Kick-off: robotic lawn mower without a boundary wire

We make components for cordless garden tools on our own lines, with our own toolroom. Two retail customers now want a complete robotic mower for small gardens. It finds its way by satellite with RTK corrections, because their buyers won't bury a wire. Plan for 20,000 a year. Factory cost should stay under EUR 290, tooling share included.

What it must do:
- Cut 225 mm wide, with the blades at 3,200 rpm. The owner sets the height, at least from 35 to 55 mm, in steps of 5 mm or finer.
- Travel at 0.35 m/s or more, and climb 40 per cent.
- Run 3 hours on a charge at an average of 24 W.
- Start, stop and show its state without a phone.

What it must fit:
- The 18 V, 4.0 Ah pack of the customers' other tools: 64 x 78 x 115 mm, 0.65 kg.
- The existing dock, which gives 21 V and 2 A through a flat tongue 58 mm wide and 8 mm thick. The tongue is centred 104 mm above the ground, with two contacts 32 mm apart on its upper face. A full charge may take 2.5 hours.
- The dock's roof and the shipping carton: at most 720 x 500 x 320 mm.

One person carries it by one hand, so it may weigh 10.5 kg at most.

It lives outdoors, in rain and under the garden hose: IP55. It must pass EN 50636-2-107. Blades stop within 2 seconds when someone presses stop or lifts the machine. A gloved hand must find the stop control at once. Running into something with the front must be sensed, and must stop the machine.

Layout, materials, processes and suppliers are open. Bring me the weak points along with the concept.

**Design reasoning**

**What the slope and the pack allow**

I size the drive at the mass limit of 10.5 kg. On 40 per cent (21.8 degrees) the slope pulls with 10.5 x 9.81 x 0.37 = 38 N. Rolling in grass adds about a tenth of the weight, 10 N. Two driven wheels of 113 mm radius then need 48 x 0.113 / 2 = 2.7 N m each.

The pack holds 72 Wh, and 72 / 24 = 3.0 h. That leaves no reserve, so nothing may draw current that a hand or a spring can replace.

**Two driven wheels and two casters**

Four driven wheels would grip better. They need two more gearmotors of about 0.55 kg each, and they scrub the turf in every turn. At EUR 290 I can't pay for them. Two large wheels at the back steer by their speed difference, and two casters carry the front, 397 mm ahead of the axle. About two thirds of the weight lies on the driven wheels. The tyres then need a grip of about 0.40 / 0.67 = 0.6 on the steepest slope, hence deep lugs.

The cutter sits between the axles, 224 mm ahead of the rear one, where it follows the ground best. The body is 454 mm wide, so the blade tips stay 114 mm inside its flanks and 172 mm behind its front. That distance keeps feet away. The price is an uncut strip of the same 114 mm along a wall.

**The wheel drive**

Each wheel has a 20 W brushless motor with a 169:1 planetary gearbox. It gives 3.5 N m rated and 4.5 peak against the 2.7 needed. 5,900 / 169 = 35 rpm, or 0.41 m/s.

The wheel overhangs its bearings. The tyre's middle is 27 mm outside the outer 6001 bearing, and the two bearings stand 8 mm apart. A sideways knock of 100 N at the tread is the hardest case. It puts 100 x 113 / 8 = 1,400 N on each, against a static rating of about 2.3 kN. At the flange it makes 11.3 N m, which two of the four screws hold over 41 mm with 280 N between them. A 10 mm hexagon drives the wheel, and one M5 screw on a steel sleeve holds it, so the plastic hub doesn't creep under the screw.

**Three loose blades instead of a bar**

A rigid bar would bring its whole energy into a stone or a shoe. Three blades of 35 x 18 x 0.6 mm swing on shoulder screws at 86 mm radius and fold back instead. Each weighs about 2.5 g, so at 3,200 rpm it pulls with 0.0025 x 335² x 0.0945 = 27 N. That is little for an M4 insert in a glass-filled nylon carrier. The blades are hardened 420 stainless steel.

A 60 W motor drives the carrier directly. A belt would add pulleys, bearings and a second place to seal. At its rated 0.15 N m the motor gives 0.15 x 335 = 50 W, twice the average budget, so three hours hold only where the grass is cut often.

Under the blades an aluminium disc idles on its own bearing. It stands still on the stubble and costs hardly any drive power. A shield moves with the cutter and reaches 10 mm below the blades at the sides and back. It is open at the front, behind a comb with gaps of 15 to 16 mm, and slotted at the back below the blades. The comb ends 44 mm above the ground, so the foot test must be passed there.

**Setting the height by hand**

A motor with an encoder could set the height, but the cost aim rules it out. A knob turns a four-start screw of 40 mm lead, which lifts only the cutter. The 30 mm from 30 to 60 take 270 degrees, so a pointer on the knob shows the height directly. A single start of 10 mm lead would take three turns and need a separate scale.

So steep a thread doesn't lock itself. The cutter's 15 N turn it back with 15 x 0.04 / 6.28 = 0.095 N m before friction, and with friction of 0.15 about 0.05 N m remain. A 6 N ball in 30-degree notches holds 6 x 0.58 x 0.0195 = 0.068 N m. That suffices at rest, but shaking can undo the friction, and 0.095 beats 0.068. A second ball opposite must double the hold before release; rough ground must be tried.

The motor's cup slides in a drum on two rings of pads 50 mm apart, with 0.12 mm of play on the radius. The blade tip can therefore tilt by 0.24 / 50 x 112 = 0.5 mm. The cup is glass-filled PBT, because nylon swells with water and would eat up that play.

**A dry box inside a wet body**

Sealing the outer body would mean long joints round the wheel arches, the nose and the bumper. I let the body get wet and put battery, motors and three of the four boards in a tub with a lid. Lamp board and camera have a bonded housing in the nose. A 4 mm silicone cord is squeezed to 3 mm between 16 screws. A rubber bellows closes the gap round the moving cutter. The caster stems run in tubes outside the sealed wall.

The satellite antenna stands on the lid under the plastic shell, away from the motors. The pack stands upright in its own bay. A rib in the bay lets it in one way only.

**Stop, lift and touch**

The stop control is a red bar of 36 x 92 mm on top. As a lever on two arms it can't jam askew. Its two springs hold it up with 2 x 0.32 x 14 = 9 N. Each arm carries a magnet with its own sensor and comparator.

When the mower is lifted, the casters drop 6 mm and their magnets leave their sensors. Either stop signal, or both casters hanging, clears latches that short all three motors, which brakes them without software. A lift by one side leaves the other caster loaded, so one hanging alone must clear them too, after 0.3 s; the circuit doesn't do so yet. In that time the mower covers 0.41 x 0.3 = 0.12 m, enough to cross a small hollow.

The front bumper slides 12 mm on springs. Against a high, flat wall the skirt touches too after about 10 mm. At 8.6 kg and 0.41 m/s the mower carries 0.72 J. Up to there the springs take (12 + 51) / 2 x 0.010 = 0.32 J, and the braking wheels must take the rest. A camera and two ultrasonic sensors slow the mower beforehand.

**Meeting the dock**

The port is a funnel, 80 x 22 mm at its mouth and 62 x 10 mm at its throat. It catches the tongue up to 11 mm off to the side. Two plated bronze leaves, 32 mm apart, ride up on the tongue.

**Making 20,000 a year**

At this volume moulds pay for nearly every large piece. Most large walls are 2.6 to 2.8 mm, usually with 0.7 degrees of draft, and edges where the mould's halves shut on each other lean about 3 degrees. Tub, wheels, drum, shield and handle are PP-GF30 for stiffness at low cost. Shell, skirt, lid and bumper are ABS, and the lamp and camera windows polycarbonate. Sun embrittles plain ABS, so the outer pieces must change to ASA. Blades and guard disc are blanked, and caster stems and axles headed from stainless wire. The blade hub is turned, from aluminium, because it must run true on the shaft.

Motors, gearboxes, pack, antenna, camera, sensors, bearings, shaft seals and plugs are bought.

**Leads, assembly and service**

Leads run along the tub's walls. The blade motor's lead has a loop for the 30 mm of travel, and the lid's leads are long enough to plug with the lid held up.

The tub takes the handle, switch, bellows and drum first. Then come the cutter with its screw, the gearmotors, casters and boards. The lid is built up separately and plugged in. Knob, pack, hatch and flap follow, then the body as one unit, the bumper from the front, and last the blades and wheels.

For service, the blade screws come out through holes in the guard disc. The pack is behind four screws. The body's two plugs are reached under the top flap.

**Check against the brief**

- Size: met, 643 x 454 x 282 mm within 720 x 500 x 320.
- Mass: met by the 8.6 kg budget; the pieces may add up to 9.2 kg, still under 10.5.
- Cut 225 mm at 3,200 rpm: met, the blades' corners sweep 2 x 112.4 = 225 mm. Height: met, 30 to 60 mm in clicks of 1 mm.
- Speed: met, 0.41 m/s. Climbing: met for torque, grip to be tested.
- 3 hours at 24 W: to be tested; the pack's 72 Wh give 3.0 h with no reserve. An aged or cold pack falls short; how much is allowed must be agreed with the customers.
- Charge: 4.0 / 2 = 2.0 h plus the taper at the end, to be tested against 2.5 h.
- Pack: met, 64 x 78 mm in a bay of 65 x 79. Dock: the tongue fits the throat, but must reach about 42 mm in to the contacts; its length has to be checked. Use without a phone: met, with four keys and a display under the top flap.
- Carrying by one hand: met, by the rear handle: its opening is 104 mm wide, and 10.5 kg put about 60 N on each front screw, under half of a gearmotor screw's load. Finding the stop control: met, it stands 19 mm proud on top.
- IP55, EN 50636-2-107 and the 2-second stop: to be tested. A lift by one side is missed until one hanging caster clears the latches: the flank is 331 mm from the far caster and the near caster 208 mm, so the near one hangs once the flank has risen 6 x 331 / 208 = 9.5 mm. The delay of 0.3 s then leaves the blades 1.7 s to stop; whether rough ground trips it is to be tried. A lift by the rear handle or by the tail misses the stop so far, since the loaded casters keep the blades turning. Before release a grip switch in the handle and the body, rising on sprung mounts before the tub follows, must each clear the latches. Where a gloved hand surely presses the switch, how its lead enters the sealed tub, and the mounts' springs, travel and sensors have to be worked out.
- Front contact: sensed by the bumper up to about 110 mm above the ground. An obstacle that hangs higher meets the fixed nose and would show only in wheel current and an inertial sensor, which the main board still has to get, so this part is missed so far. Before release the bumper's face must rise to the top of the nose, leaving camera, lamps and ultrasonic sensors free. Its shape round them, its 12 mm of travel clear of the nose and the guides for so high a push have to be worked out. Stopping from full speed is to be tested, and so is whether a push at that upper edge jams the bumper in its guides. The model doesn't show the changes for lift and front contact yet: it still has the low bumper and lacks the grip switch and the sprung body mounts.
- Steering by satellite: to be tested. The station that sends the corrections isn't in the model and has to be chosen.
- Cost: not costed; parts, that station, labour and tooling have to be summed against EUR 290. Two driven wheels and hand-set height serve it.

Weak spots still open: touches at the sides and back would show only in wheel current and that inertial sensor, so the sprung body must sense them too. The height rests on a ball and thread friction until the second ball is in.

design.py (build123d, millimetres) builds the pieces and their assembly, and ends with product, the parts list, where each made piece names the folder of its shop programs. Its other words: bodies: what moves as one, the first standing still; joins: how the copies of a body hold; joints: a tree, each at 0 in the pose drawn; holds_by: the pair that keeps a setting, or hand, or load; lifted: off the floor for this move; stops: copies that meet at the end of a range; couples: gears, screws, belts and cables; followers: pushed along until they touch; rolls: how it runs on the floor; springs: their two ends; cables: drawn only; order: each copy with the way it comes from, and how far; show: about six seconds of the product at work; along: threaded on before the wire is fixed; slings: cloth or cord fast to two bodies; limbs: a latch, tab or flap that bends as part of its piece; yearly: how many are made in a year; spec: the ratings, loads, sizes and flows of such a product; turn: leaves its place by turning; drives: what moves each axis; unit: two parts of one bought reducer or screw. Part 1 of 4:

FILE: design.py
"""Wire-free RTK robotic lawn mower, 225 mm cut. X is forward, Y left; the ground is at Z = 0."""

import math
from functools import cache

from build123d import *


# ---------------------------------------------------------------- sizes
SKIN = 2.8  # wall of the outer mouldings
WALL = 2.6  # wall of the inner mouldings
DRAFT, BOSS_DRAFT = 0.7, 1  # of walls and of bosses, degrees
SHUT_DRAFT = 3.3  # of edges along which the mould's halves shut on each other
COVE, EDGE = 1.4, 3.6  # radii inside and outside a corner between two moulded walls
PILOT, CLEAR, BOSS = 3.3, 4.6, 9  # for the 4.2 thread-forming screws
SMALL_PILOT, SMALL_CLEAR, SMALL_BOSS = 2.3, 3.2, 6.2  # for the 2.9 thread-forming screws
PRESS = 0.08  # interference of what is pressed into a moulding
ROUND = None  # a cage row that is blended right into its neighbours

# Shell: rows from the rear centre round the left side to the nose. Each runs from the top opening over shoulder and flank
# to the lip and the rim
SHELL_ROWS = [
    ([(-126, 0, 211), (-133, 0, 208), (-139, 0, 200), (-141, 0, 190), (-142, 0, 181)], (9, 9), ROUND),
    ([(-126, 62, 208), (-133, 68, 205), (-138, 72, 198), (-140, 74, 189), (-141, 75, 181)], (9, 9), ROUND),
    ([(-120, 86, 207), (-126, 98, 206), (-131, 110, 203), (-135, 120, 197), (-136.5, 121, 187)], (9, 9), ROUND),
    ([(-96, 91, 215), (-102, 110, 216), (-100, 158, 225), (-94, 213, 216), (-96, 215, 205)], (20, 30), (40, 30, 12)),
    ([(-50, 92, 227), (-54, 110, 230), (-56, 158, 250), (-55, 213, 240), (-55, 215, 230)], (20, 30), ROUND),
    ([(5, 92, 239), (4, 110, 244), (0, 158, 258), (-2, 213, 249), (-2, 215, 239)], (20, 30), ROUND),
    ([(58, 90, 249), (58, 108, 254), (54, 158, 253), (50, 212, 239), (47, 214, 229)], (12, 30), ROUND),
    ([(85, 89, 252), (86, 106, 257), (100, 154, 238), (92, 209, 213), (89, 213, 205)], (7, 30), ROUND),
    ([(100, 88, 254), (101, 105, 258), (128, 151, 227), (118, 204, 187), (121, 208, 181)], (4, 30), (9, 30, 5)),
    ([(116, 87, 256), (116, 104, 259), (154, 141, 222), (167, 162, 199), (168, 165.5, 193)], (4, 4), (9, 9, 12)),
    ([(190, 85, 260), (206, 101, 263), (229, 143, 221), (236, 162, 200), (236, 165.5, 194)], (4, 3), (40, 3, 30)),
    ([(236, 82, 261), (274, 98, 260), (280, 141, 216), (292, 161.5, 196), (294, 165.5, 190)], (4, 3), (14, 3, 7)),
    ([(257, 79, 261), (298, 110, 254), (329, 145, 228), (308, 167, 156), (307, 171, 147)], (20, 40), (4, 2, 3)),
    ([(269, 68, 261), (330, 98, 254), (366, 128, 225), (361, 156, 160), (363, 160.5, 149)], (40, 40), (40, 40, 6)),
    ([(274, 52, 262), (350, 78, 254), (396, 108, 234), (398, 136, 215), (400, 138.5, 209)], (40, 40), (40, 40, 12)),
    ([(274, 32, 263), (358, 50, 258), (428, 76, 241), (465, 88, 229), (467, 89.5, 223)], (40, 40), (40, 40, 18)),
    ([(274, 0, 264), (360, 0, 261), (434, 0, 246), (477, 0, 231), (479, 0, 225)], (40, 40), ROUND),
]
LIP_BLEND, COLLAR_DEPTH = 4, 8
# Skirt: rows from the wheel arch to the front centre, each from the seam down to the lower rim; then its blends across and along.
# The arch's edge leans 3 degrees, since the mould's halves shut along it
SKIRT_ROWS = [
    ([(121, 206, 179.5), (127, 207.5, 163), (131, 208.5, 148), (132, 209, 134), (136.5, 211.5, 44)], (5, 5, 5), 0),
    ([(144, 186, 185.5), (148, 193, 163), (154, 204.5, 132), (155, 209, 122), (155, 212, 44)], (9, 7, 4), 20),
    ([(168, 164.5, 191.8), (170, 182.25, 160), (174, 204, 121), (174, 210, 117), (174, 212.5, 44)], (9, 3, 4), 12),
    ([(247, 164.5, 191.8), (247, 182.25, 160), (247, 204, 121), (247, 211.5, 117), (247, 213.5, 44)], (9, 3, 4), 3),
    ([(262, 164.7, 191.4), (262, 182.25, 160), (262, 202.3, 124), (262, 212, 121), (262, 213, 115)], (9, 3, 3), 3),
    ([(293, 166, 189), (305, 182.25, 160), (326, 202.3, 124), (328, 214, 121), (328, 215, 115)], (9, 3, 3), 7),
    ([(305, 169.5, 146), (315, 175, 142), (337, 202, 125), (342, 213, 121), (342, 214, 115)], (3, 3, 3), 3),
    ([(359, 155, 147.8), (366, 165, 146), (376, 199, 127), (381, 209, 121), (381.5, 210, 115)], (3, 5, 3), 30),
    ([(418, 108, 148), (426, 115, 147), (473, 114, 126), (484, 116, 121), (485, 116.5, 115)], (3, 4, 3), 28),
    ([(432, 96, 148), (442, 99, 147), (481, 78, 137), (488, 78, 122), (489, 78, 115.5)], (3, 3, 3), 3),
    ([(434, 86, 148), (445, 86, 143), (479, 62, 135), (488, 60, 128), (489, 60, 122.5)], (3, 3, 2), 4),
    ([(441, 0, 148), (452, 0, 143), (480, 0, 135), (489, 0, 128), (490, 0, 122.5)], (3, 3, 2), ROUND),
]
# Top flap: x, height on the centre line, fall at 120 to the side.
FLAP_ROWS = [(-150, 205, 13), (-96, 225, 17), (-50, 238, 19), (10, 249, 15), (60, 255, 10), (116, 261, 8.5), (195, 266, 8.5), (300, 263.8, 8.5)]
FLAP_GAP = 2
HINGE_X, HINGE_Z, HINGE_Y, FLAP_OPEN = 246, 255.5, 52.5, 70
KNUCKLE = [(-9, 14), (-9, -14), (2, -14), (22, 0), (22, 14)]  # from the side, about the pin; its sloping edge is the open stop
LUG_Y, HINGE_PIN = 4.5, (3, 14)  # a lug stands on each side of a knuckle
RAIN_POCKET, RAIN_FLOOR, RAIN_AT = [(-124, 114, 8), (-14, 114, 12), (-20, 154, 14), (-124, 154, 8)], 222, (-62, 136)

# Nose: plan at its foot and at the brow (x, y, corner radius; the left half), and the trim seen from the front (y, z, radius).
NOSE_FOOT, NOSE_TOP, NOSE_WALL = 149, 227, 1.7
NOSE_LOW, NOSE_HIGH = [(446, 0, 300), (437, 98.7, 12), (350, 166.7, 0)], [(476.5, 0, 300), (469, 84.5, 36), (350, 177.5, 0)]
NOSE_SIDE = [(363.6, 149, 0), (490, 149, 0), (490, 225.5, 0), (467, 221.9, 100), (400.3, 207.9, 20)]
TRIM_FRONT = [(32, 219.5, 2), (36, 217, 2), (82, 215.5, 14), (106, 165, 14), (185, 165, 0), (185, 235, 0)]
FASCIA_SEAM, SEAM = [(31, 222, 0), (36, 212.5, 3), (87, 208, 16), (106, 147, 0)], (0.8, 0.35)  # round the lamps' panel; width, depth
NOSE_RIBS = [(472, 16, 214, 0), (468, 72, 213, 0), (378, 147, 152, 52)]  # x, y, foot, turn
NOSE_BOX, NOSE_BOX_Z, NOSE_BOX_BACK, NOSE_BOX_WALL = (165, 34, 14), 190, 425.5, 1.8  # inside of the camera's and lamps' housing
NOSE_VENT_Y = -22
SONAR_Y, SONAR_Z, SONAR_X = 128, 189, 404
LAMP_Y, LAMP_Z, LAMP_SIZE = 54, 192, (54, 15)
CAMERA_Z, CAMERA_RING = 188, 27
BADGE = [(179, 6, 1), (302, 6, 1), (285, 35, 9), (205, 35, 12)]  # along x, and up the side panel

# Bumper and comb: plan of the comb's outer face (the left half).
COMB_PLAN = [(502.5, 0, 1000), (494, 122, 60), (388, 227, 70), (283, 227, 80), (200, 216.5, 0)]
COMB_LOW, STRIP_TOP, TEETH_TOP, COMB_TOP, COMB_WALL = 44, 49, 68, 94, 3.4
TEETH, TOOTH_PITCH, TOOTH, TOOTH_DEPTH, ARCH = 18, 19, 3.8, 22, 4
BUMPER_END, BUMPER_END_R, BUMPER_TOP, BUMP = 240, 12, 113, 12
PORT_HALF, PORT_TOP = 45, 118
COMB_SCREWS = [(482, 76, TEETH_TOP), (461.5, 131.5, TEETH_TOP), (290, 208, COMB_LOW)]  # the last holds the side strip
BUMPER_GUIDES, GUIDE_SLOTS = [(322, 183), (436, 74)], (11, 9.2)  # only the front pair guides sideways
BUMPER_MAGNET = (358, 30)
BUMP_SPRING_Y, BUMP_SPRING_X, BUMP_SPRING_Z, BUMP_SPRING = 62, 383, 109.6, (8, 1, 30, 33)  # outside, wire, fitted, free

# Drive wheels
AXLE_X, WHEEL_R, WHEEL_Y, WHEEL_W = -9, 113, 167, 44
RIM_R, TYRE_R, LUGS, COVER_R = 103, 107, 24, 97
ACCENT_ANGLE = 52.5
MOUNT_Y, MOUNT_PCD, HEX_AF = 151, 58, 10

# Chassis
TUB_PLAN = [(384, 94, 12), (322, 94, 20), (280, 138, 25), (-103, 138, 22)]  # middle of the wall
WELL_FRONT, WELL_BACK, WELL_Z, DECK_Z, FLOOR_Z, WALL_TOP, LID_Z = 48, -86, 62, 118, 121, 160, 163
DECK_PLAN = [(462, 78, 14), (404, 150, 20), (335, 198, 20), (152, 198, 14), (122, 136, 0)]
LID_SCREWS = [(393.5, 52), (314, 116.2), (250, 147.5), (150, 147.5), (50, 147.5), (-66, 147.5), (-112.5, 84), (-112.5, 52)]
SKIRT_SCREWS = [(214, 182), (286, 182), (416, 72.5)]
TAB_SCREWS, TAB_Z = [(190, 138), (244, 138)], 188.2
NOSE_TOWER, NOSE_TOWER_Z, REAR_TOWER, REAR_TOWER_Z = (414, 42), 222, (-118, 104), 185
NOSE_FLOOR = 144.8
FASCIA_SCREW, TRIM_SCREW = (429, 62, 163), (413, 103, 187)
LAMP_BOARD_X, LAMP_BOARD_SCREWS = 442, [(20, 188), (44, 179.5)]
HANDLE_SCREWS, HANDLE_HALF, HANDLE_OPENING = [(-114, 67), (-97.5, 67)], 84, 104
GRIP_X, GRIP_Z = (-142, -128), (78, 98)
SWITCH_AT, SWITCH_WALL, SWITCH_D, SWITCH_ROCK = (WELL_BACK - 0.4, -100, 90), 3, 20, 20
CONSOLE_Z, CONSOLE_HALF, CONSOLE_FRONT, DOME_Z = 232, 66, 271, 178
BAY_X, BAY_SIZE, BAY_TOP, PACK_Z, PACK = -50, (65, 79), 181, 83, (64, 78, 115)
PACK_KEY = (4.5, 5)  # depth and width of the groove down the pack's back
HATCH_SCREWS = [(-80, 53), (-20, 53)]
ANTENNA_X, ANTENNA_Z, ANTENNA_PCD = 324, 218, 40
SOCKETS = {"nose": (-22, 82), "rain": (-58, 82), "charge": (356, -64)}  # the body's two are reached under the flap
VENT_AT = (-40, -104)
CONTACT_X, CONTACT_Y = 428, 16
MAIN_BOARD, MAIN_AT, MAIN_HOLES = (112, 232), (88, 0, 131), [(-28, 110), (50, 110), (-28, 24), (50, 33)]
FRONT_BOARD, FRONT_AT, FRONT_HOLES = (35, 179), (362, 0, 127), [(0, 60)]
PANEL_BOARD, PANEL_AT, PANEL_HOLES = (136, 88), (96, 0, 219), [(-62, 22), (-22, 22), (26, 38)]
KEY_X, KEY_PITCH, KEYS, KEY_D = 52, 18, 4, 12
DISPLAY_X, DISPLAY, DISPLAY_BORDER = 97, (24, 52), 4
STOP_X, STOP_SIZE, STOP_TOP = 150, (36, 92), 282
STOP_PIVOT, STOP_SWING, STOP_ARM_Y, STOP_TAIL = (-38, 248.5), 7, 40, -74  # the bar is a lever; x from its middle
STOP_EAR, STOP_SPRING_Y, STOP_SPRING = (-30, 56), 26, (12, 0.8, 24, 38)
FLAP_RESTS, FLAP_REST_Z = (12, 54), 236.5

# Cutting unit, drawn at the middle of its 30 to 60 mm
DISC_X, CUT_Z, CUT_TRAVEL = 215, 45, 15
BLADES, PIVOT_R, BLADE = 3, 86, (35, 18, 0.6)
HUB_PCD, MOTOR_PCD, SHIELD_PCD, DRUM_PCD, KEY_R = 32, 38, 67, 133, 47
CUP_R, CUP_Z, CUP_TOP, NUT_TOP, DRUM_TOP = 42, 73.4, 165, 185, 185
CUP_KEYS, GUIDE_PLAY = 4, 0.12  # the cup's wall is parallel, and slides on two rings of pads in the drum
THREAD_D, THREAD_LEAD, THREAD_STARTS, THREAD_DEPTH, THREAD_Z, NUT_TURNS = 36, 40, 4, 2, 150, 0.2
KNOB_Z, KNOB_D, KNOB_SQUARE = 234, 54, 9
DETENT_R, DETENT_Z, NOTCH_DEPTH, NOTCH_SLOPE = 19.5, 240, 0.8, 30  # a notch for each millimetre of cut
KNOB_TURN = 360 * CUT_TRAVEL / THREAD_LEAD  # each way

CASTER_X, CASTER_Y, TRAIL, CASTER_R, CASTER_W, CASTER_DROP = 388, 104, 25, 40, 30, 6
TUBE_LOW, TUBE_TOP, BUSH_D, CROWN_Z, FORK_IN, FORK_OUT = 102, 132, 10, 86, 17.4, 22

# Where the leads plug in, on each board's own axes
MAIN_PLUGS = {"battery": (-47, 0), "left wheel": (-46, 62), "right wheel": (-46, -62), "blade": (45, 0), "charge": (48, -80), "sensors": (48, -48),
              "nose": (48, 72), "antenna": (48, 46), "panel": (16, 109), "rain": (-12, 109)}
SENSOR_PLUG, PANEL_PLUG = (-11, -12), (50, 28)
LAMP_PLUGS = {"harness": (30, 8.5), "left sonar": (66, -5), "right sonar": (-66, -5), "camera": (-36, 8.5)}
NOSE_GROMMETS = {"harness": (29, 197, 12, 4.5), "left sonar": (66, 185, 8, 2.4), "right sonar": (-66, 185, 8, 2.4)}  # y, z, hole, cable


# ---------------------------------------------------------------- features
ACROSS, ALONG = Plane.XZ, Plane.YZ  # sketch planes for side views (x, z) and front views (y, z)


def sides(places):
    """Each place on the left, then its twin on the right."""
    return [(x, side * y, *rest) for x, y, *rest in places for side in (1, -1)]


def whole(half):
    """A closed plan from its left half, which runs from the front to the rear."""
    return half + [(x, -y, r) for x, y, r in reversed(half) if y]


def rect(length, width, radius=0.0, at=(0, 0)):
    return [(at[0] + i * length / 2, at[1] + k * width / 2, radius) for i, k in ((1, 1), (-1, 1), (-1, -1), (1, -1))]


def circle_of(diameter, count, start=0.0, at=(0, 0)):
    turns = [math.radians(start + 360 * k / count) for k in range(count)]
    return [(at[0] + diameter / 2 * math.cos(t), at[1] + diameter / 2 * math.sin(t)) for t in turns]


def hexagon(across_flats):
    return [(x, y, 0) for x, y in circle_of(across_flats / math.cos(math.pi / 6), 6)]


def cross(span, thick):
    """Two ribs that cross, with rounded corners."""
    arm = [(span / 2, -thick / 2, 0.4), (span / 2, thick / 2, 0.4), (thick / 2, thick / 2, 0.9)]
    return [(x * c - y * s, x * s + y * c, r) for c, s in ((1, 0), (0, 1), (-1, 0), (0, -1)) for x, y, r in arm]


def lean(height, draft=DRAFT):
    return abs(height) * math.tan(math.radians(draft))


def outline(corners, z=0.0, grow=0.0):
    """A wire through counter-clockwise corners (x, y, radius), moved outward by grow."""
    points, turns = [Vector(c[0], c[1], z) for c in corners], []
    for k, corner in enumerate(corners):
        u, v = (points[k] - points[k - 1]).normalized(), (points[(k + 1) % len(points)] - points[k]).normalized()
        angle = math.atan2(u.cross(v).Z, u.dot(v))
        tip = points[k] + (u + v).cross(Vector(0, 0, 1)) * (grow / (1 + u.dot(v)))
        radius = max(corner[2] + grow * math.copysign(1, angle), 0.2) if corner[2:] and corner[2] else 0
        reach = radius * abs(math.tan(angle / 2))
        turns.append((tip - u * reach, u, tip + v * reach))
    edges = []
    for (start, way, end), following in zip(turns, turns[1:] + turns[:1]):
        if (end - start).length > 1e-6:
            edges.append(Edge.make_tangent_arc(start, way, end))
        if (following[0] - end).length > 1e-6:
            edges.append(Edge.make_line(end, following[0]))
    return Wire(edges)


class Lofted(BasePartObject):
    """A solid ruled through outlines, each given as (corners, z) or (corners, z, grow)."""

    def __init__(self, *sections, on=Plane.XY, mode=Mode.ADD):
        super().__init__(Solid.make_loft([on * outline(*s) for s in sections], ruled=True), mode=mode)


class Slab(Lofted):
    """An outline drawn from z0 to z1; it narrows by the draft on the way."""

    def __init__(self, corners, z0, z1, grow=0.0, draft=DRAFT, on=Plane.XY, mode=Mode.ADD):
        super().__init__((corners, z0, grow), (corners, z1, grow - lean(z1 - z0, draft)), on=on, mode=mode)


class Turned(BasePartObject):
    """A profile of (r, z) or (r, z, radius) revolved about the sketch plane's normal."""

    def __init__(self, profile, on=Plane.XY, mode=Mode.ADD):
        super().__init__(on * Solid.revolve(Face(Plane.XZ * outline(profile)), 360, Axis.Z), mode=mode)


class Peg(Turned):
    """A boss of diameter d at its free end z1, with draft back to its root z0."""

    def __init__(self, d, z0, z1, draft=BOSS_DRAFT, on=Plane.XY, mode=Mode.ADD):
        super().__init__([(0, z0), (d / 2 + lean(z1 - z0, draft), z0), (d / 2, z1), (0, z1)], on, mode)


class Post(Turned):
    """A peg that stands on a flat wall at z0, with a cove round its root."""

    def __init__(self, d, z0, z1, draft=BOSS_DRAFT, cove=COVE / 2):
        root, sunk = d / 2 + lean(z1 - z0, draft), z0 - math.copysign(0.5, z1 - z0)
        super().__init__([(0, sunk), (root + cove + 0.1, sunk), (root + cove + 0.1, z0), (root, z0, cove), (d / 2, z1), (0, z1)])


class Bore(Peg):
    """A hole from its mouth z0 to its floor z1, where it has the diameter d."""

    def __init__(self, d, z0, z1, draft=0.0, on=Plane.XY):
        super().__init__(d, z0, z1, draft, on, Mode.SUBTRACT)


class Pilot(Bore):
    """The drafted core hole of a thread-forming screw, from its mouth z0 to its floor z1."""

    def __init__(self, d, z0, z1, on=Plane.XY):
        super().__init__(d + 0.05 - 2 * lean(z1 - z0), z0, z1, DRAFT, on)


def corners_of(part, inside=True, z=None):
    """The sharp inside or outside corners of a solid; with z, only those that lie level at that height."""
    meeting, found = {}, ShapeList()
    for face in part.faces():
        for edge in face.edges():
            meeting.setdefault(edge, []).append(face)
    for edge, faces in meeting.items():
        if len(faces) == 2 and (z is None or all(abs((edge @ t).Z - z) < 0.01 for t in (0, 0.5, 1))):
            turn = faces[0].normal_at(edge @ 0.5) - faces[1].normal_at(edge @ 0.5)
            if turn.length > 0.3 and part.is_inside(edge @ 0.5 + turn * 0.05) == inside:
                found.append(edge)
    return found


def blended(points, sizes, closed=False):
    """Control points and spans of a polyline with blended corners. A size is how far the blend reaches; 0 is a crease."""
    net, spans, count = [], [], len(points)
    for k, (point, size) in enumerate(zip(points, sizes)):
        if size == 0:
            net.append(point)
        else:
            reach = lambda other: point + (other - point) * (0.5 if size is ROUND else min(size / (other - point).length, 0.45))
            net += [reach(points[k - 1]), point, reach(points[(k + 1) % count])]
            spans.append([len(net) - 3, len(net) - 2, len(net) - 1])
        if k < count - 1 or closed:
            if size is ROUND and sizes[(k + 1) % count] is ROUND:
                net.pop()
            else:
                spans.append([len(net) - 1, len(net)])
    return net, [[i % len(net) for i in span] for span in spans]


class Cage:
    """A sculpted surface: Bezier patches on a net of control points."""

    def __init__(self, net, ring_spans, row_spans, closed):
        self.net, self.ring_spans, self.row_spans, self.closed = net, ring_spans, row_spans, closed

    @classmethod
    def through(cls, rows, across, along, closed):
        """Facets between rows of points, joined by blends. The rows' left half is mirrored."""
        twin = slice(-2, 0, -1) if closed else slice(-2, None, -1)
        rows = [[Vector(p) for p in row] for row in rows] + [[Vector(x, -y, z) for x, y, z in row] for row in rows[twin]]
        fine = [blended(row, sizes) for row, sizes in zip(rows, across + across[twin])]
        owner = [k for k, size in enumerate(across[0]) for _ in range(3 if size else 1)]
        rings = [blended([row[i] for row, _ in fine], [sizes[k] for sizes in along + along[twin]], closed) for i, k in enumerate(owner)]
        return cls([ring for ring, _ in rings], rings[0][1], fine[0][1], closed)

    def sunk(self, depth):
        """The net of control points, moved into the material by depth."""
        net, last, count = self.net, len(self.net) - 1, len(self.net[0])

        def moved(i, k):
            point = net[i][k]
            rows = [v for v in (i and point - net[i - 1][k], i < last and net[i + 1][k] - point) if isinstance(v, Vector)]
            rings = [v for v in ((k or self.closed) and point - net[i][k - 1],
                                 (k < count - 1 or self.closed) and net[i][(k + 1) % count] - point) if isinstance(v, Vector)]
            normals = [b.cross(a).normalized() for a in rows for b in rings]
            mean = sum(normals, Vector()).normalized()
            return point - mean * (depth * len(normals) / sum(mean.dot(n) for n in normals))

        return [[moved(i, k) for k in range(count)] for i in range(last + 1)]

    def between(self, upper, lower):
        """The solid between two nets."""
        patch = Face.make_bezier_surface
        faces = [patch([[net[i][k] for k in ring] for i in row]) for net in (upper, lower) for row in self.row_spans for ring in self.ring_spans]
        faces += [patch([[net[i][k] for k in ring] for net in (upper, lower)]) for i in (0, -1) for ring in self.ring_spans]
        if not self.closed:
            faces += [patch([[net[i][k] for i in row] for net in (upper, lower)]) for k in (0, -1) for row in self.row_spans]
        return Solid(Shell(faces))

    def wall(self, thickness):
        return self.between(self.net, self.sunk(thickness))

    def beneath(self, depth):
        """All that lies under the surface at this depth: it trims the bosses and pads inside."""
        net = self.sunk(depth)
        return self.between(net, [[Vector(p.X, p.Y, 0) for p in ring] for ring in net])


# ---------------------------------------------------------------- body
@cache
def shell_cage():
    rows = []
    for points, _, _ in SHELL_ROWS:
        x, y, z = points[0]
        inward = Vector(min(max(x, -60), 215) - x, -y).normalized() * lean(COLLAR_DEPTH, 3)
        rows.append([(x + inward.X, y + inward.Y, z - COLLAR_DEPTH), *points])
    across = [[0, 0, *sizes, LIP_BLEND, 0] for _, sizes, _ in SHELL_ROWS]
    along = [[ROUND] * 6 if sizes is ROUND else [40, 40, *sizes, sizes[2]] for _, _, sizes in SHELL_ROWS]
    return Cage.through(rows, across, along, closed=True)


@cache
def skirt_cage():
    return Cage.through([r[0] for r in SKIRT_ROWS], [[0, *r[1], 0] for r in SKIRT_ROWS], [[r[2]] * 5 for r in SKIRT_ROWS], closed=False)


def flap_crown(depth):
    """The top's crown at this depth, larger than the flap."""
    line, spans = blended([Vector(row) for row in FLAP_ROWS], [0] + [ROUND] * (len(FLAP_ROWS) - 2) + [0])
    net = [[Vector(x, y, top + (-fall if y else fall) - depth) for x, top, fall in line] for y in (-120, 0, 120)]
    return Cage(net, spans, [[0, 1, 2]], closed=False)


def flap_sheet(depth0, depth1):
    return flap_crown(depth0).between(flap_crown(depth0).net, flap_crown(depth1).net)


def make_shell():
    with BuildPart() as inside:
        for places, foot in ((TAB_SCREWS, TAB_Z + SKIN), ([NOSE_TOWER], NOSE_TOWER_Z), ([REAR_TOWER], REAR_TOWER_Z)):
            with Locations(*sides(places)):
                Peg(BOSS - 0.6, 270, foot)
                Pilot(PILOT, foot, foot + 42)
        with BuildPart() as backs:
            for pocket in (RAIN_POCKET, sides(RAIN_POCKET)[::-2]):  # the right pocket mirrors the left
                Slab(pocket, RAIN_FLOOR - SKIN, 270, grow=SKIN, draft=-12)
            fillet(backs.edges().group_by(Axis.Z)[0], EDGE)
        with BuildPart():  # ribs back the edges of trim and fascia against a knock
            for x, y, foot, turn in NOSE_RIBS:
                for side in (1, -1):
                    Slab(rect(17, 1.3, 0.4, (-6, 0)), foot, foot + 75, draft=-0.5, on=Plane((x, side * y)).rotated((0, 0, side * turn)))
            with BuildPart(mode=Mode.SUBTRACT):
                nose(20)
                nose(-NOSE_WALL - 0.15, Mode.SUBTRACT)
        add(shell_cage().beneath(SKIN / 2), mode=Mode.INTERSECT)
    with BuildPart() as shell:
        add(shell_cage().wall(SKIN))
        add(inside.part)
        fillet(shell.edges(Select.NEW).filter_by(lambda e: backs.part.distance_to(e @ 0.5) < 0.01), COVE)
        with BuildPart(mode=Mode.SUBTRACT) as pockets:
            for pocket in (RAIN_POCKET, sides(RAIN_POCKET)[::-2]):
                Slab(pocket, RAIN_FLOOR, 270, draft=-12)
            fillet(pockets.edges().group_by(Axis.Z)[0], COVE)
        with Locations(RAIN_AT):
            Bore(8, RAIN_FLOOR - SKIN, RAIN_FLOOR)  # for the sensor's socket
            with Locations((-11, 0), (11, 0)):
                Bore(SMALL_CLEAR, RAIN_FLOOR - SKIN, RAIN_FLOOR)
    return shell.part


def make_skirt():
    with BuildPart() as bosses:
        with Locations(*sides(SKIRT_SCREWS[:2])):
            Peg(BOSS - 1, 190, FLOOR_Z)
            Pilot(PILOT, FLOOR_Z, FLOOR_Z + 46)
        add(skirt_cage().beneath(SKIN / 2), mode=Mode.INTERSECT)
    with BuildPart() as fittings:
        floor = whole([(443, 0, 0), (436, 97, 0), (404, 122.5, 0)])
        Slab(floor, NOSE_FLOOR, NOSE_FLOOR + 3.5)
        for side in (1, -1):
            for x, y in TAB_SCREWS:
                Slab(rect(18, 34, 2, (x, side * (y + 9.6))), TAB_Z, TAB_Z + SKIN)
                with Locations((x - 7, 0), (x + 7, 0)):  # gussets
                    Lofted((rect(1.8, 28, 0, (0, side * (y + 12.5))), TAB_Z + 1), (rect(1.3, 0.6, 0, (0, side * (y + 35))), TAB_Z - 15))
            for (x, y, z), way in ((FASCIA_SCREW, -1), (TRIM_SCREW, 1)):
                Slab(rect(3.2, 14, 0.5, (x - 1.4, side * y)), NOSE_FLOOR + 2, z + 6)
                Lofted((rect(13, 2.6, 0, (x - 1.4 + 6.5 * way, side * y)), NOSE_FLOOR + 2), (rect(2, 1.8, 0, (x - 1.4 + way, side * y)), z - 5))
                with Locations((0, side * y, z)):
                    Bore(SMALL_CLEAR, x - 5, x + 2, on=ALONG)
        with Locations(*sides([NOSE_TOWER])):
            Peg(14, NOSE_FLOOR + 2, NOSE_TOWER_Z, draft=1)
            Bore(9.4, NOSE_FLOOR, NOSE_TOWER_Z - SKIN, draft=1)
            Bore(CLEAR, NOSE_TOWER_Z - SKIN, NOSE_TOWER_Z)
        with Locations(*sides(SKIRT_SCREWS[2:])):
            Peg(BOSS - 0.6, NOSE_FLOOR + 2, FLOOR_Z)
            Pilot(PILOT, FLOOR_Z, NOSE_FLOOR)
        with Locations(*sides(TAB_SCREWS)):
            Bore(CLEAR, TAB_Z, TAB_Z + SKIN)
    with BuildPart() as skirt:
        add(skirt_cage().wall(SKIN))
        add([bosses.part, fittings.part])
    return skirt.part


def make_top_flap():
    cage = shell_cage()
    edge = cage.net[1]
    ways = [(edge[(k + 1) % len(edge)] - edge[k - 1]) for k in range(len(edge))]
    inset = [Vector(p.X, p.Y, 180) + Vector(w.Y, -w.X).normalized() * FLAP_GAP for p, w in zip(edge, ways)]
    plan = Face(Wire([Edge.make_bezier(*[inset[k] for k in span]) for span in cage.ring_spans]))
    window = rect(STOP_SIZE[0] + 17, STOP_SIZE[1] + 9, 19, (STOP_X - 1.2, 0))
    with BuildPart() as inside:
        for side in (1, -1):  # a knuckle, and a rib from it to the magnet's boss
            Slab(rect(KNUCKLE[-1][0] - KNUCKLE[0][0], 4.2, 0.6, (HINGE_X + (KNUCKLE[-1][0] + KNUCKLE[0][0]) / 2, side * HINGE_Y)), 266, FLAP_REST_Z)
            Slab(rect(HINGE_X - FLAP_RESTS[0], 2.2, 0, ((HINGE_X + FLAP_RESTS[0]) / 2, side * HINGE_Y)), 266, FLAP_REST_Z)
        side_view = [(0, 270), (0, FLAP_REST_Z + 1), (STOP_X, HINGE_Z - 12), *[(HINGE_X + x, HINGE_Z + z) for x, z in KNUCKLE[1:]]]
        Slab(side_view, -60, 60, draft=0, on=ACROSS, mode=Mode.INTERSECT)
        with Locations(*sides([FLAP_RESTS])):
            Peg(9.4, 251, FLAP_REST_Z)
            Bore(6.1, FLAP_REST_Z, FLAP_REST_Z + 3)
            Bore(4.2, FLAP_REST_Z + 3, 251, draft=BOSS_DRAFT)
        add(flap_sheet(SKIN / 2, 60), mode=Mode.INTERSECT)
    with BuildPart() as flap:
        add(flap_sheet(0, SKIN))
        extrude(plan, 100, dir=(0, 0, 1), mode=Mode.INTERSECT)
        add(inside.part)
        Slab(window, 250, 275, draft=0, mode=Mode.SUBTRACT)
        Slab(rect(32, 44, 9, (min(p.X for p in inset), 0)), 190, 240, draft=0, mode=Mode.SUBTRACT)  # finger notch
        with Locations((HINGE_X, 0, HINGE_Z)):
            Bore(HINGE_PIN[0] + 0.25, -HINGE_Y - 3, HINGE_Y + 3, on=ACROSS)
    return flap.part


def nose(grow, mode=Mode.ADD):
    """The solid behind the nose's faces, which overhang the shelf."""
    return Lofted((whole(NOSE_LOW), NOSE_FOOT, grow), (whole(NOSE_HIGH), NOSE_TOP, grow), mode=mode)


def nose_place(y, z):
    """A plane on the fascia, with x across it."""
    up = (z - NOSE_FOOT) / (NOSE_TOP - NOSE_FOOT)
    tilt = (NOSE_HIGH[0][0] - NOSE_LOW[0][0]) / (NOSE_TOP - NOSE_FOOT)
    sweep = (NOSE_LOW[0][0] - NOSE_LOW[1][0]) / NOSE_LOW[1][1]
    x = NOSE_LOW[0][0] + up * (NOSE_HIGH[0][0] - NOSE_LOW[0][0]) - (sweep * abs(y) or 1.3)
    sweep = math.copysign(sweep, y) if y else 0
    return Plane((x, y, z), x_dir=(-sweep, 1, 0), z_dir=(1, sweep, -tilt))


TRIM_OUTLINE = [(-y, z, r) for y, z, r in reversed(TRIM_FRONT)] + TRIM_FRONT
LAMP_OUTLINE = rect(*LAMP_SIZE, LAMP_SIZE[1] / 2)
WINDOW_TAPER = 28  # the windows' seats leave the mould although the fascia leans


def sonar_dish(side, grow=0.0, mode=Mode.ADD):
    """The scoop ahead of an ultrasonic sensor."""
    floor, mouth = rect(23, 25, 11, (side * (SONAR_Y + 5.5), SONAR_Z - 3)), rect(54, 44, 13, (side * (SONAR_Y - 4.5), SONAR_Z + 3))
    return Lofted((floor, SONAR_X - 15 - grow, grow), (mouth, SONAR_X + 51, grow), on=ALONG, mode=mode)


def make_fascia():
    places = [(FASCIA_SCREW[1:], FASCIA_SCREW[0] + 0.1)] + [(place, LAMP_BOARD_X) for place in LAMP_BOARD_SCREWS]
    with BuildPart() as bosses:
        for (y, z), x in places:
            with Locations((0, y, z), (0, -y, z)):
                Peg(SMALL_BOSS - 0.4, 475, x, on=ALONG)
        for side in (1, -1):  # ribs keep the lamps' light from the lens
            Slab(rect(1.1, NOSE_BOX[1] - 3, 0.3, (side * LAMP_BOARD_SCREWS[0][0], NOSE_BOX_Z)), 470, LAMP_BOARD_X + 0.3, grow=0.1, draft=0.55, on=ALONG)
        for (y, z), x in places:
            with Locations((0, y, z), (0, -y, z)):
                Pilot(SMALL_PILOT, x, nose_place(y, z).origin.X - 3.2, on=ALONG)
        nose(-NOSE_WALL / 2, Mode.INTERSECT)
    with BuildPart() as seam:
        panel = [(-y, z, r) for y, z, r in FASCIA_SEAM] + FASCIA_SEAM[::-1]
        Slab(panel, 420, 490, grow=SEAM[0] / 2, draft=0, on=ALONG)
        Slab(panel, 420, 490, grow=-SEAM[0] / 2, draft=0, on=ALONG, mode=Mode.SUBTRACT)
        nose(-SEAM[1], Mode.SUBTRACT)
    with BuildPart() as fascia:
        nose(0)
        behind = nose(-NOSE_WALL, Mode.SUBTRACT)
        Slab(NOSE_SIDE, -200, 200, draft=0, on=ACROSS, mode=Mode.INTERSECT)
        Slab(TRIM_OUTLINE, 340, 490, grow=0.3, draft=0, on=ALONG, mode=Mode.SUBTRACT)
        # the opening for the trim meets the back at a slant; a land takes the place of that feather edge
        back = corners_of(fascia.part, inside=False).filter_by(lambda e: behind.distance_to(e @ 0.5) < 0.01)
        chamfer(back.filter_by(lambda e: min((e @ 0).Z, (e @ 1).Z) > NOSE_FOOT + 1), 1)
        add(seam.part, mode=Mode.SUBTRACT)
        add(bosses.part)
        for side in (1, -1):
            Slab(LAMP_OUTLINE, 1, -SKIN - 1, grow=lean(1, WINDOW_TAPER), draft=WINDOW_TAPER, on=nose_place(side * LAMP_Y, LAMP_Z), mode=Mode.SUBTRACT)
        Bore(CAMERA_RING - 2 * lean(SKIN + 1, WINDOW_TAPER), 1, -SKIN - 1, draft=WINDOW_TAPER, on=nose_place(0, CAMERA_Z))
    return fascia.part


NOSE_BOND, NOSE_BOX_OUT = -NOSE_WALL - 0.12, NOSE_BOX_BACK - NOSE_BOX_WALL


def make_nose_housing():
    """Bonded all round to the fascia's back, it shuts in the camera, the lamp board and their plugs"""
    room = rect(*NOSE_BOX, (0, NOSE_BOX_Z))
    with BuildPart() as flange:
        Slab(room, 440, 475, grow=4.3, draft=-DRAFT, on=ALONG)
        nose(NOSE_BOND - 2, Mode.SUBTRACT)
    with BuildPart() as housing:
        Slab(room, NOSE_BOX_OUT, 475, grow=NOSE_BOX_WALL, draft=-DRAFT, on=ALONG)
        fillet(housing.edges().group_by(Axis.X)[0], 1.5 * NOSE_BOX_WALL)
        add(flange.part)
        Slab(room, NOSE_BOX_BACK, 476, draft=-DRAFT, on=ALONG, mode=Mode.SUBTRACT)
        fillet(corners_of(housing.part), NOSE_BOX_WALL / 2)
        nose(NOSE_BOND, Mode.INTERSECT)
        for y, z, hole, _ in [*NOSE_GROMMETS.values(), (NOSE_VENT_Y, NOSE_BOX_Z, 10, 0)]:
            with Locations((0, y, z)):
                Bore(hole, NOSE_BOX_OUT, NOSE_BOX_BACK, on=ALONG)
    return housing.part


def make_nose_trim():
    with BuildPart() as backing:
        for side in (1, -1):
            sonar_dish(side, 2.2)
        nose(-0.3, Mode.INTERSECT)
    with BuildPart() as bosses:
        for side in (1, -1):
            with Locations((0, side * SONAR_Y, SONAR_Z)):
                Peg(24.4, SONAR_X - 1, SONAR_X - 17.2, on=ALONG)
            with Locations((0, side * TRIM_SCREW[1], TRIM_SCREW[2])):
                Peg(SMALL_BOSS - 0.4, 450, TRIM_SCREW[0], on=ALONG)
                Pilot(SMALL_PILOT, TRIM_SCREW[0], TRIM_SCREW[0] + 16, on=ALONG)
        nose(-0.3, Mode.INTERSECT)
    with BuildPart() as barrels:
        with Locations((0, SONAR_Y, SONAR_Z), (0, -SONAR_Y, SONAR_Z)):
            Peg(24, SONAR_X - 16, SONAR_X, draft=3, on=ALONG)
        add([sonar_dish(side, 1.1, Mode.PRIVATE) for side in (1, -1)], mode=Mode.INTERSECT)
    with BuildPart() as trim:
        nose(0.6)
        nose(0.6 - NOSE_WALL, Mode.SUBTRACT)
        add(backing.part)
        fillet(corners_of(trim.part).filter_by_position(Axis.X, SONAR_X - 20, 490), NOSE_WALL / 2)
        Slab(TRIM_OUTLINE, 340, 490, draft=0, on=ALONG, mode=Mode.INTERSECT)
        add(bosses.part)
        for side in (1, -1):
            sonar_dish(side, mode=Mode.SUBTRACT)
        add(barrels.part)
        Slab(NOSE_SIDE, -200, 200, draft=0, on=ACROSS, mode=Mode.INTERSECT)
        with Locations((0, SONAR_Y, SONAR_Z), (0, -SONAR_Y, SONAR_Z)):
            Bore(20, SONAR_X - 25, SONAR_X + 0.5, draft=BOSS_DRAFT, on=ALONG)
    return trim.part


def make_lamp_window():
    with BuildPart() as window:
        Slab(LAMP_OUTLINE, 0, -NOSE_WALL, grow=-0.1, draft=WINDOW_TAPER)
        Slab(LAMP_OUTLINE, 0, 0.8, grow=-0.1, draft=40)
    return window.part


def make_camera_window():
    r = CAMERA_RING / 2 - 0.1
    with BuildPart() as window:
        Turned([(0, -NOSE_WALL), (r - lean(NOSE_WALL, WINDOW_TAPER), -NOSE_WALL), (r, 0), (r - 0.6, 1.2), (r - 3.6, 1.2), (r - 5, -0.3), (0, -0.3)])
    return window.part


def badge_place(side):
    """The side panel's plane: x runs forward and y up the panel on the right side."""
    (_, y0, z0), (_, y1, z1) = SKIRT_ROWS[2][0][2], SKIRT_ROWS[2][0][1]
    return Plane((0, side * y0, z0), x_dir=(-side, 0, 0), z_dir=(0, side * (z1 - z0), y0 - y1))


def badge(side):
    corners = BADGE if side < 0 else [(-x, up, r) for x, up, r in reversed(BADGE)]
    with BuildPart() as plaque:
        Slab(corners, 0.1, 2.1, draft=10)  # on its adhesive film
        Slab(corners, 1.6, 2.2, grow=-3.2, draft=-20, mode=Mode.SUBTRACT)
    return plaque.part


def make_right_badge():
    return badge(-1)


def make_left_badge():
    return badge(1)


# ---------------------------------------------------------------- bumper
def bumper_face(z):
    """How far the bumper's outer face lies inside the comb's plan, as a negative grow."""
    return -COMB_WALL - 0.1 - lean(z - COMB_LOW + 1)


STRIP_TAB = 14  # width of the tab under a side strip's screw
HEM_NOTCH = [(COMB_SCREWS[-1][0] + side * (STRIP_TAB / 2 + out), z, 0) for side in (1, -1) for out, z in ((2, COMB_LOW - 1), (1, COMB_LOW + WALL))[::side]]
BUMPER_HEM = [(150, 20, 0), (520, 20, 0), (520, TEETH_TOP + WALL, 0), (421, TEETH_TOP + WALL, 0), (416, COMB_LOW - 1, 0), *HEM_NOTCH, (150, COMB_LOW - 1, 0)]
PORT_NOTCH = rect(120, 2 * PORT_HALF, 3, (476, 0))  # at its top
END_TOP = (BUMPER_END + 0.2, BUMPER_TOP - 0.8, BUMPER_END_R)
BUMPER_SIDE = [(END_TOP[0] - lean(END_TOP[1] - COMB_LOW + 2, SHUT_DRAFT), COMB_LOW - 2, 0), (520, COMB_LOW - 2, 0), (520, PORT_TOP + 9, 0),
               (BUMPER_END + 4 * BUMPER_END_R, PORT_TOP + 9, 0), (BUMPER_END + 2 * BUMPER_END_R, BUMPER_TOP + 0.2, 0), END_TOP]


def make_bumper():
    plan, under = whole(COMB_PLAN), BUMPER_TOP - WALL
    opening = whole([(345, 80, 8), (410, 80, 14), (410, 138, 20), (350, 168, 20), (264 + BUMP, 168, 8), (264 + BUMP, 213.8, 0), (150, 217, 0)])
    with BuildPart() as bumper:
        Slab(plan, COMB_LOW - 1, BUMPER_TOP, grow=bumper_face(COMB_LOW - 1))
        fillet(bumper.edges().group_by(Axis.Z)[-1].filter_by(lambda e: e.center().X > 210), 4)
        with BuildPart(mode=Mode.SUBTRACT) as room:
            Slab(plan, COMB_LOW - 1, under, grow=bumper_face(COMB_LOW - 1) - WALL)
            fillet(room.edges().group_by(Axis.Z)[-1].filter_by(lambda e: e.center().X > 210), 1.5)
        with BuildPart():  # the hump over the charging port
            Lofted((rect(30, 132, 0, (499, 0)), BUMPER_TOP - 2), (rect(28, 104, 0, (500, 0)), PORT_TOP + 3))
            Slab(plan, COMB_LOW - 1, PORT_TOP + 4, grow=bumper_face(COMB_LOW - 1) - 0.3, mode=Mode.INTERSECT)
        with BuildPart(mode=Mode.SUBTRACT):
            Lofted((rect(27, 126, 0, (499.5, 0)), under - 1), (rect(25, 100, 0, (500.5, 0)), PORT_TOP + 0.4))
            Slab(plan, COMB_LOW - 1, PORT_TOP + 4, grow=bumper_face(COMB_LOW - 1) - WALL, mode=Mode.INTERSECT)
        Slab(opening, under - 3, BUMPER_TOP + 1, draft=0, mode=Mode.SUBTRACT)
        Slab(BUMPER_SIDE, -240, 240, draft=0, on=ACROSS, mode=Mode.INTERSECT)
        Slab(BUMPER_HEM, -240, 240, draft=0, on=ACROSS, mode=Mode.SUBTRACT)
        Slab(PORT_NOTCH, PORT_TOP + 0.4, TEETH_TOP, draft=-SHUT_DRAFT, mode=Mode.SUBTRACT)
        for x, y, z in sides(COMB_SCREWS):
            with Locations((x, y)):
                Peg(BOSS - 0.6, BUMPER_TOP - 1, z + WALL)
                Pilot(PILOT, z, z + 16)
                Bore(4, BUMPER_TOP, z + 16, draft=BOSS_DRAFT)
        for guide, width in zip(BUMPER_GUIDES, GUIDE_SLOTS):
            with Locations(*sides([guide])):
                Slab(rect(9 + BUMP, width, 4.5, (BUMP / 2 + 0.25, 0)), under, BUMPER_TOP, draft=0, mode=Mode.SUBTRACT)
        with Locations(*sides(SKIRT_SCREWS[1:])):  # the body's screws are reached through these
            Bore(9, under, BUMPER_TOP)
        with Locations(*sides([BUMPER_MAGNET])):
            Peg(14, BUMPER_TOP - 1, BUMPER_TOP - 5.2)
            Bore(10.1, BUMPER_TOP, BUMPER_TOP - 3)
        d, _, length, _ = BUMP_SPRING
        trough, floor = rect(length + 4, d + 0.6, 0.4, (length / 2 - 2, 0)), BUMP_SPRING_Z - d / 2 - 0.1
        with Locations(*sides([(BUMP_SPRING_X, BUMP_SPRING_Y)])):
            Slab(trough, BUMPER_TOP - 1, floor - 2.2, grow=2.3)
            # the trough holds its spring squeezed until the tub's abutment has entered the slot behind it
            Slab(rect(length + 0.6, d + 0.6, 0.4, (length / 2 - 0.3, 0)), floor, BUMPER_TOP, draft=-DRAFT, mode=Mode.SUBTRACT)
            Slab(rect(8, 5, 0.4), floor, BUMPER_TOP, draft=-DRAFT, mode=Mode.SUBTRACT)
    return bumper.part


def comb_front(y):
    """The x of the comb's face at y."""
    return max(p.X for p in outline(whole(COMB_PLAN)).intersect(Axis((0, y, 0), (1, 0, 0))))


PORT_MOUTH, PORT_THROAT = (rect(2 * PORT_HALF - 6, 23.5, 4, (0, 103.8)), 502), (rect(62, 10, 3, (0, 104)), 481)
COMB_STEP = 432  # ahead of this the teeth hang from the comb

def make_comb():
    plan = whole(COMB_PLAN)
    side_view = [(BUMPER_END, COMB_LOW, 0), (COMB_STEP, COMB_LOW, 0), (COMB_STEP + 1.5, TEETH_TOP, 0), (520, TEETH_TOP, 0), (520, COMB_TOP, 0), (412, COMB_TOP, 13),
                 (410, STRIP_TOP, 5), (BUMPER_END + 6, STRIP_TOP, 0)]
    port = whole([(510, PORT_HALF, 0), (495, PORT_HALF, 2), (477, PORT_HALF - 11, 2)])
    with BuildPart() as fins:
        for k in range(TEETH):
            y = (k - (TEETH - 1) / 2) * TOOTH_PITCH
            x = comb_front(y)
            fin = lambda depth, thick: rect(depth + 6, thick, 0.5, (x + 3 - depth / 2, y))
            Lofted((fin(TOOTH_DEPTH, TOOTH), TEETH_TOP), (fin(TOOTH_DEPTH - 1, TOOTH - 0.5), COMB_LOW + 9), (fin(TOOTH_DEPTH - 4, TOOTH - 0.7), COMB_LOW + 3),
                   (fin(TOOTH_DEPTH - 11, TOOTH - 0.8), COMB_LOW))
        with BuildPart():  # the gaps are arched, and lower under the port
            Slab(rect(100, (TEETH - 1) * TOOTH_PITCH, 0, (470, 0)), TEETH_TOP, TEETH_TOP - ARCH, draft=0)
            Slab(rect(100, 5 * TOOTH_PITCH, 0, (470, 0)), TEETH_TOP - ARCH, TEETH_TOP - 2 * ARCH, draft=0)
            Slab(plan, COMB_LOW, TEETH_TOP, grow=0.2 - COMB_WALL, draft=1, mode=Mode.SUBTRACT)
            for k in range(1 - TEETH // 2, TEETH // 2):
                crown = TEETH_TOP - (ARCH if abs(k) < 3 else 0.4)
                Slab(rect(TOOTH_PITCH - TOOTH - 0.3, 20, ARCH + 1, (k * TOOTH_PITCH, crown - 10)), 415, 525, draft=0, on=ALONG, mode=Mode.SUBTRACT)
        Slab(plan, TEETH_TOP, COMB_LOW, grow=-lean(TEETH_TOP - COMB_LOW), draft=2, mode=Mode.INTERSECT)
    with BuildPart() as block:
        Slab(port, TEETH_TOP, PORT_TOP)
        Slab(rect(2 * PORT_HALF - 0.6, 100, 6, (0, PORT_TOP - 50.4)), 470, 515, draft=0, on=ALONG, mode=Mode.INTERSECT)
        Slab([(470, PORT_TOP - 8.5, 0), (502, PORT_TOP + 0.3, 0), (502, 130, 0), (470, 130, 0)], -60, 60, draft=0, on=ACROSS, mode=Mode.SUBTRACT)
    with BuildPart() as hollow:
        Slab(whole([(496.4, PORT_HALF - WALL, 0), (479.6, PORT_HALF - 13, 0)]), TEETH_TOP, 100, draft=1)
        Slab(plan, TEETH_TOP, 100, grow=-COMB_WALL - 0.3, mode=Mode.INTERSECT)
        Slab([(470, 100, 0), (502, 89.2, 0), (502, 130, 0), (470, 130, 0)], -60, 60, draft=0, on=ACROSS, mode=Mode.SUBTRACT)
        for k in range(-2, 2):
            Slab(rect(40, TOOTH, 0, (490, (k + 0.5) * TOOTH_PITCH)), TEETH_TOP, 101, draft=-DRAFT, mode=Mode.SUBTRACT)
    with BuildPart() as shelf:
        Slab(plan, TEETH_TOP, TEETH_TOP + WALL, grow=-1.5)
        Slab(plan, TEETH_TOP, TEETH_TOP + WALL, grow=-21, draft=0, mode=Mode.SUBTRACT)
        Slab(rect(400, 500, 0, (COMB_STEP + 3 - 200, 0)), TEETH_TOP, COMB_TOP, draft=0, mode=Mode.SUBTRACT)
    with BuildPart() as comb:
        Slab(plan, COMB_LOW, COMB_TOP)
        Slab(plan, COMB_LOW, COMB_TOP, grow=-COMB_WALL, draft=-DRAFT, mode=Mode.SUBTRACT)
        Slab(side_view, -240, 240, draft=0, on=ACROSS, mode=Mode.INTERSECT)
        add([shelf.part, block.part])
        for x, y, z in sides(COMB_SCREWS[-1:]):
            Slab(rect(STRIP_TAB, 25, 2, (x, y + math.copysign(5.5, y))), z, z + WALL)
        Slab(plan, COMB_LOW, PORT_TOP + 1, mode=Mode.INTERSECT)
        add(hollow.part, mode=Mode.SUBTRACT)
        add(fins.part)
        Lofted(PORT_MOUTH, PORT_THROAT, (PORT_THROAT[0], 470, -0.15), on=ALONG, mode=Mode.SUBTRACT)
        with Locations(*sides(COMB_SCREWS)):
            Bore(CLEAR, 0, WALL)
    return comb.part


# ---------------------------------------------------------------- drive wheels; z points outward from the inner face
HUB_FLOOR, WEB_Z, WEB, RIM_FACE, SNAP_R, HOOKS = 25, 35, 2.8, 43.4, 90, 4
WHEEL_SLEEVE = 8  # a steel sleeve takes the screw's force


def make_wheel():
    dish = [(11, HUB_FLOOR + 4, COVE), (12.5, WEB_Z, EDGE), (SNAP_R - 0.2, WEB_Z, COVE), (SNAP_R, RIM_FACE)]
    with BuildPart() as wheel:
        Turned([(0, 6), (0, HUB_FLOOR + 4), *dish, (RIM_R - 0.6, RIM_FACE), (RIM_R, 0), (RIM_R - 2.4, 0), (RIM_R - 3.4, RIM_FACE - WEB, COVE),
                (SNAP_R + 2.8, RIM_FACE - WEB, COVE), (SNAP_R + 2.4, WEB_Z - WEB, 2), (14.6, WEB_Z - WEB, COVE), (13.2, HUB_FLOOR, EDGE),
                (8.8, HUB_FLOOR, COVE), (8.5, 6)])
        with PolarLocations(0, 2 * HOOKS, 90 / HOOKS):  # spokes
            Lofted((rect(RIM_R - 9, 2.5, 0, (RIM_R / 2 + 2.5, 0)), 41), (rect(RIM_R - 10, 1.5, 0, (RIM_R / 2 + 2.6, 0)), 8))
        Turned([(0, HUB_FLOOR + 4), *dish, (0, RIM_FACE)], mode=Mode.SUBTRACT)
        fillet(corners_of(wheel.part) - corners_of(wheel.part, z=8), COVE / 2)
        Slab(hexagon(HEX_AF + 0.04), HUB_FLOOR, 6, draft=0, mode=Mode.SUBTRACT)  # the flats bear over their whole length
        Slab(hexagon(HEX_AF + 1.2), 6, 7, draft=31, mode=Mode.SUBTRACT)
        Bore(WHEEL_SLEEVE - PRESS, HUB_FLOOR + 4, HUB_FLOOR)
        with PolarLocations(SNAP_R - 2.5, HOOKS):  # windows for the cover's hooks
            Slab(rect(4, 11), WEB_Z - WEB, WEB_Z + COVE, draft=0, mode=Mode.SUBTRACT)
    return wheel.part


def make_tyre():
    middle = WHEEL_W / 2
    with BuildPart() as tyre:
        Turned([(RIM_R, 0), (TYRE_R - 0.6, 0, 1.5), (TYRE_R, middle), (TYRE_R - 0.6, RIM_FACE, 1.5), (RIM_R - 0.6, RIM_FACE)])
        lug = lambda top, width: [(TYRE_R - 2, -width / 2 - 1), (top, -width / 2), (top, width / 2), (TYRE_R - 2, width / 2 + 1)]
        for start, edge in ((0, 42), (180 / LUGS, 1.4)):
            with PolarLocations(0, LUGS, start):
                Lofted((lug(WHEEL_R, 7), middle), (lug(WHEEL_R - 0.6, 6.2), edge + (2.5 if edge < middle else -2.5)), (lug(WHEEL_R - 3.5, 5.8), edge))
    return tyre.part


COVER_TOP, HOOK_FACE, HOOK_CATCH = 49, SNAP_R - 0.7, WEB_Z - WEB - 0.1
ACCENT = [(23, -10, 10), (93, -10, 1), (93, 10, 1), (23, 10, 10)]
ACCENT_SEAT = Plane.XY.rotated((0, 2.3, 0)).offset(COVER_TOP + 0.2)


def make_wheel_cover():
    with BuildPart() as cover:
        with BuildSketch(Plane.XZ):
            with BuildLine():
                TangentArc((0, COVER_TOP), (COVER_R - 4, 46), tangent=(1, 0))
                Polyline((COVER_R - 4, 46), (COVER_R - 3, 46.5), (COVER_R - 1, 46.2), (COVER_R, 45), (COVER_R, RIM_FACE), (SNAP_R - 0.2, RIM_FACE),
                         (SNAP_R - 0.5, 41),
                         (SNAP_R - 2.4, 41), (SNAP_R - 2.6, 43.8))
                TangentArc((0, COVER_TOP - 2.6), (SNAP_R - 2.6, 43.8), tangent=(1, 0))
                Line((0, COVER_TOP - 2.6), (0, COVER_TOP))
            make_face()
        revolve()
        with PolarLocations(0, HOOKS):  # snap hooks
            Lofted((rect(2, 10, 0, (HOOK_FACE - 1, 0)), 44), (rect(1.6, 9.4, 0, (HOOK_FACE - 0.8, 0)), HOOK_CATCH - 3.6))
            Slab([(HOOK_FACE - 0.5, HOOK_CATCH - 3.6), (HOOK_FACE, HOOK_CATCH - 3.6), (HOOK_FACE + 0.9, HOOK_CATCH - 0.6), (HOOK_FACE + 0.9, HOOK_CATCH),
                  (HOOK_FACE - 0.5, HOOK_CATCH)], -3.5, 3.5, draft=0, on=ACROSS)
        Slab(ACCENT, 0, 4, grow=0.15, draft=-2, on=ACCENT_SEAT, mode=Mode.SUBTRACT)
        Slab(rect(1.6, 4, 0, (ACCENT[1][0], 0)), 0, 4, draft=-2, on=ACCENT_SEAT, mode=Mode.SUBTRACT)  # room for the accent's gate
    return cover.part


def make_wheel_accent():
    with BuildPart() as accent:
        Slab(ACCENT, 0, 1.8, draft=12)
    return accent.part


# ---------------------------------------------------------------- chassis
TUB = whole(TUB_PLAN)
ON_AXLE = [Plane((AXLE_X, side * MOUNT_Y, WHEEL_R), x_dir=(1, 0, 0), z_dir=(0, side, 0)) for side in (1, -1)]
DRUM_HOLES, SHIELD_HOLES = circle_of(DRUM_PCD, 8, 22.5), circle_of(SHIELD_PCD, 6)  # close enough to keep the bellows' flanges squeezed
DRUM_SCREWS = [(DISC_X + x, y) for x, y in DRUM_HOLES]
TERMINAL_SCREWS, TERMINAL_H = sides([(BAY_X, 17)]), 8
CABLE_POSTS = [(170, 124), (250, 124), (310, 88)]
BAY_RIM, BAY_WALL, EAR = 150, 3.4, 24
ON_SWITCH = Plane(SWITCH_AT, x_dir=(0, -1, 0), z_dir=(-1, 0, 0))
SWITCH_KEY = rect(2.2, 3, 0, (0, SWITCH_D / 2 - 0.8))  # the round rocker switch's standard cut-out is 20.2, and 20.8 over its keyway


def board_holes(at, holes):
    return [(at[0] + x, at[1] + y) for x, y in sides(holes)]
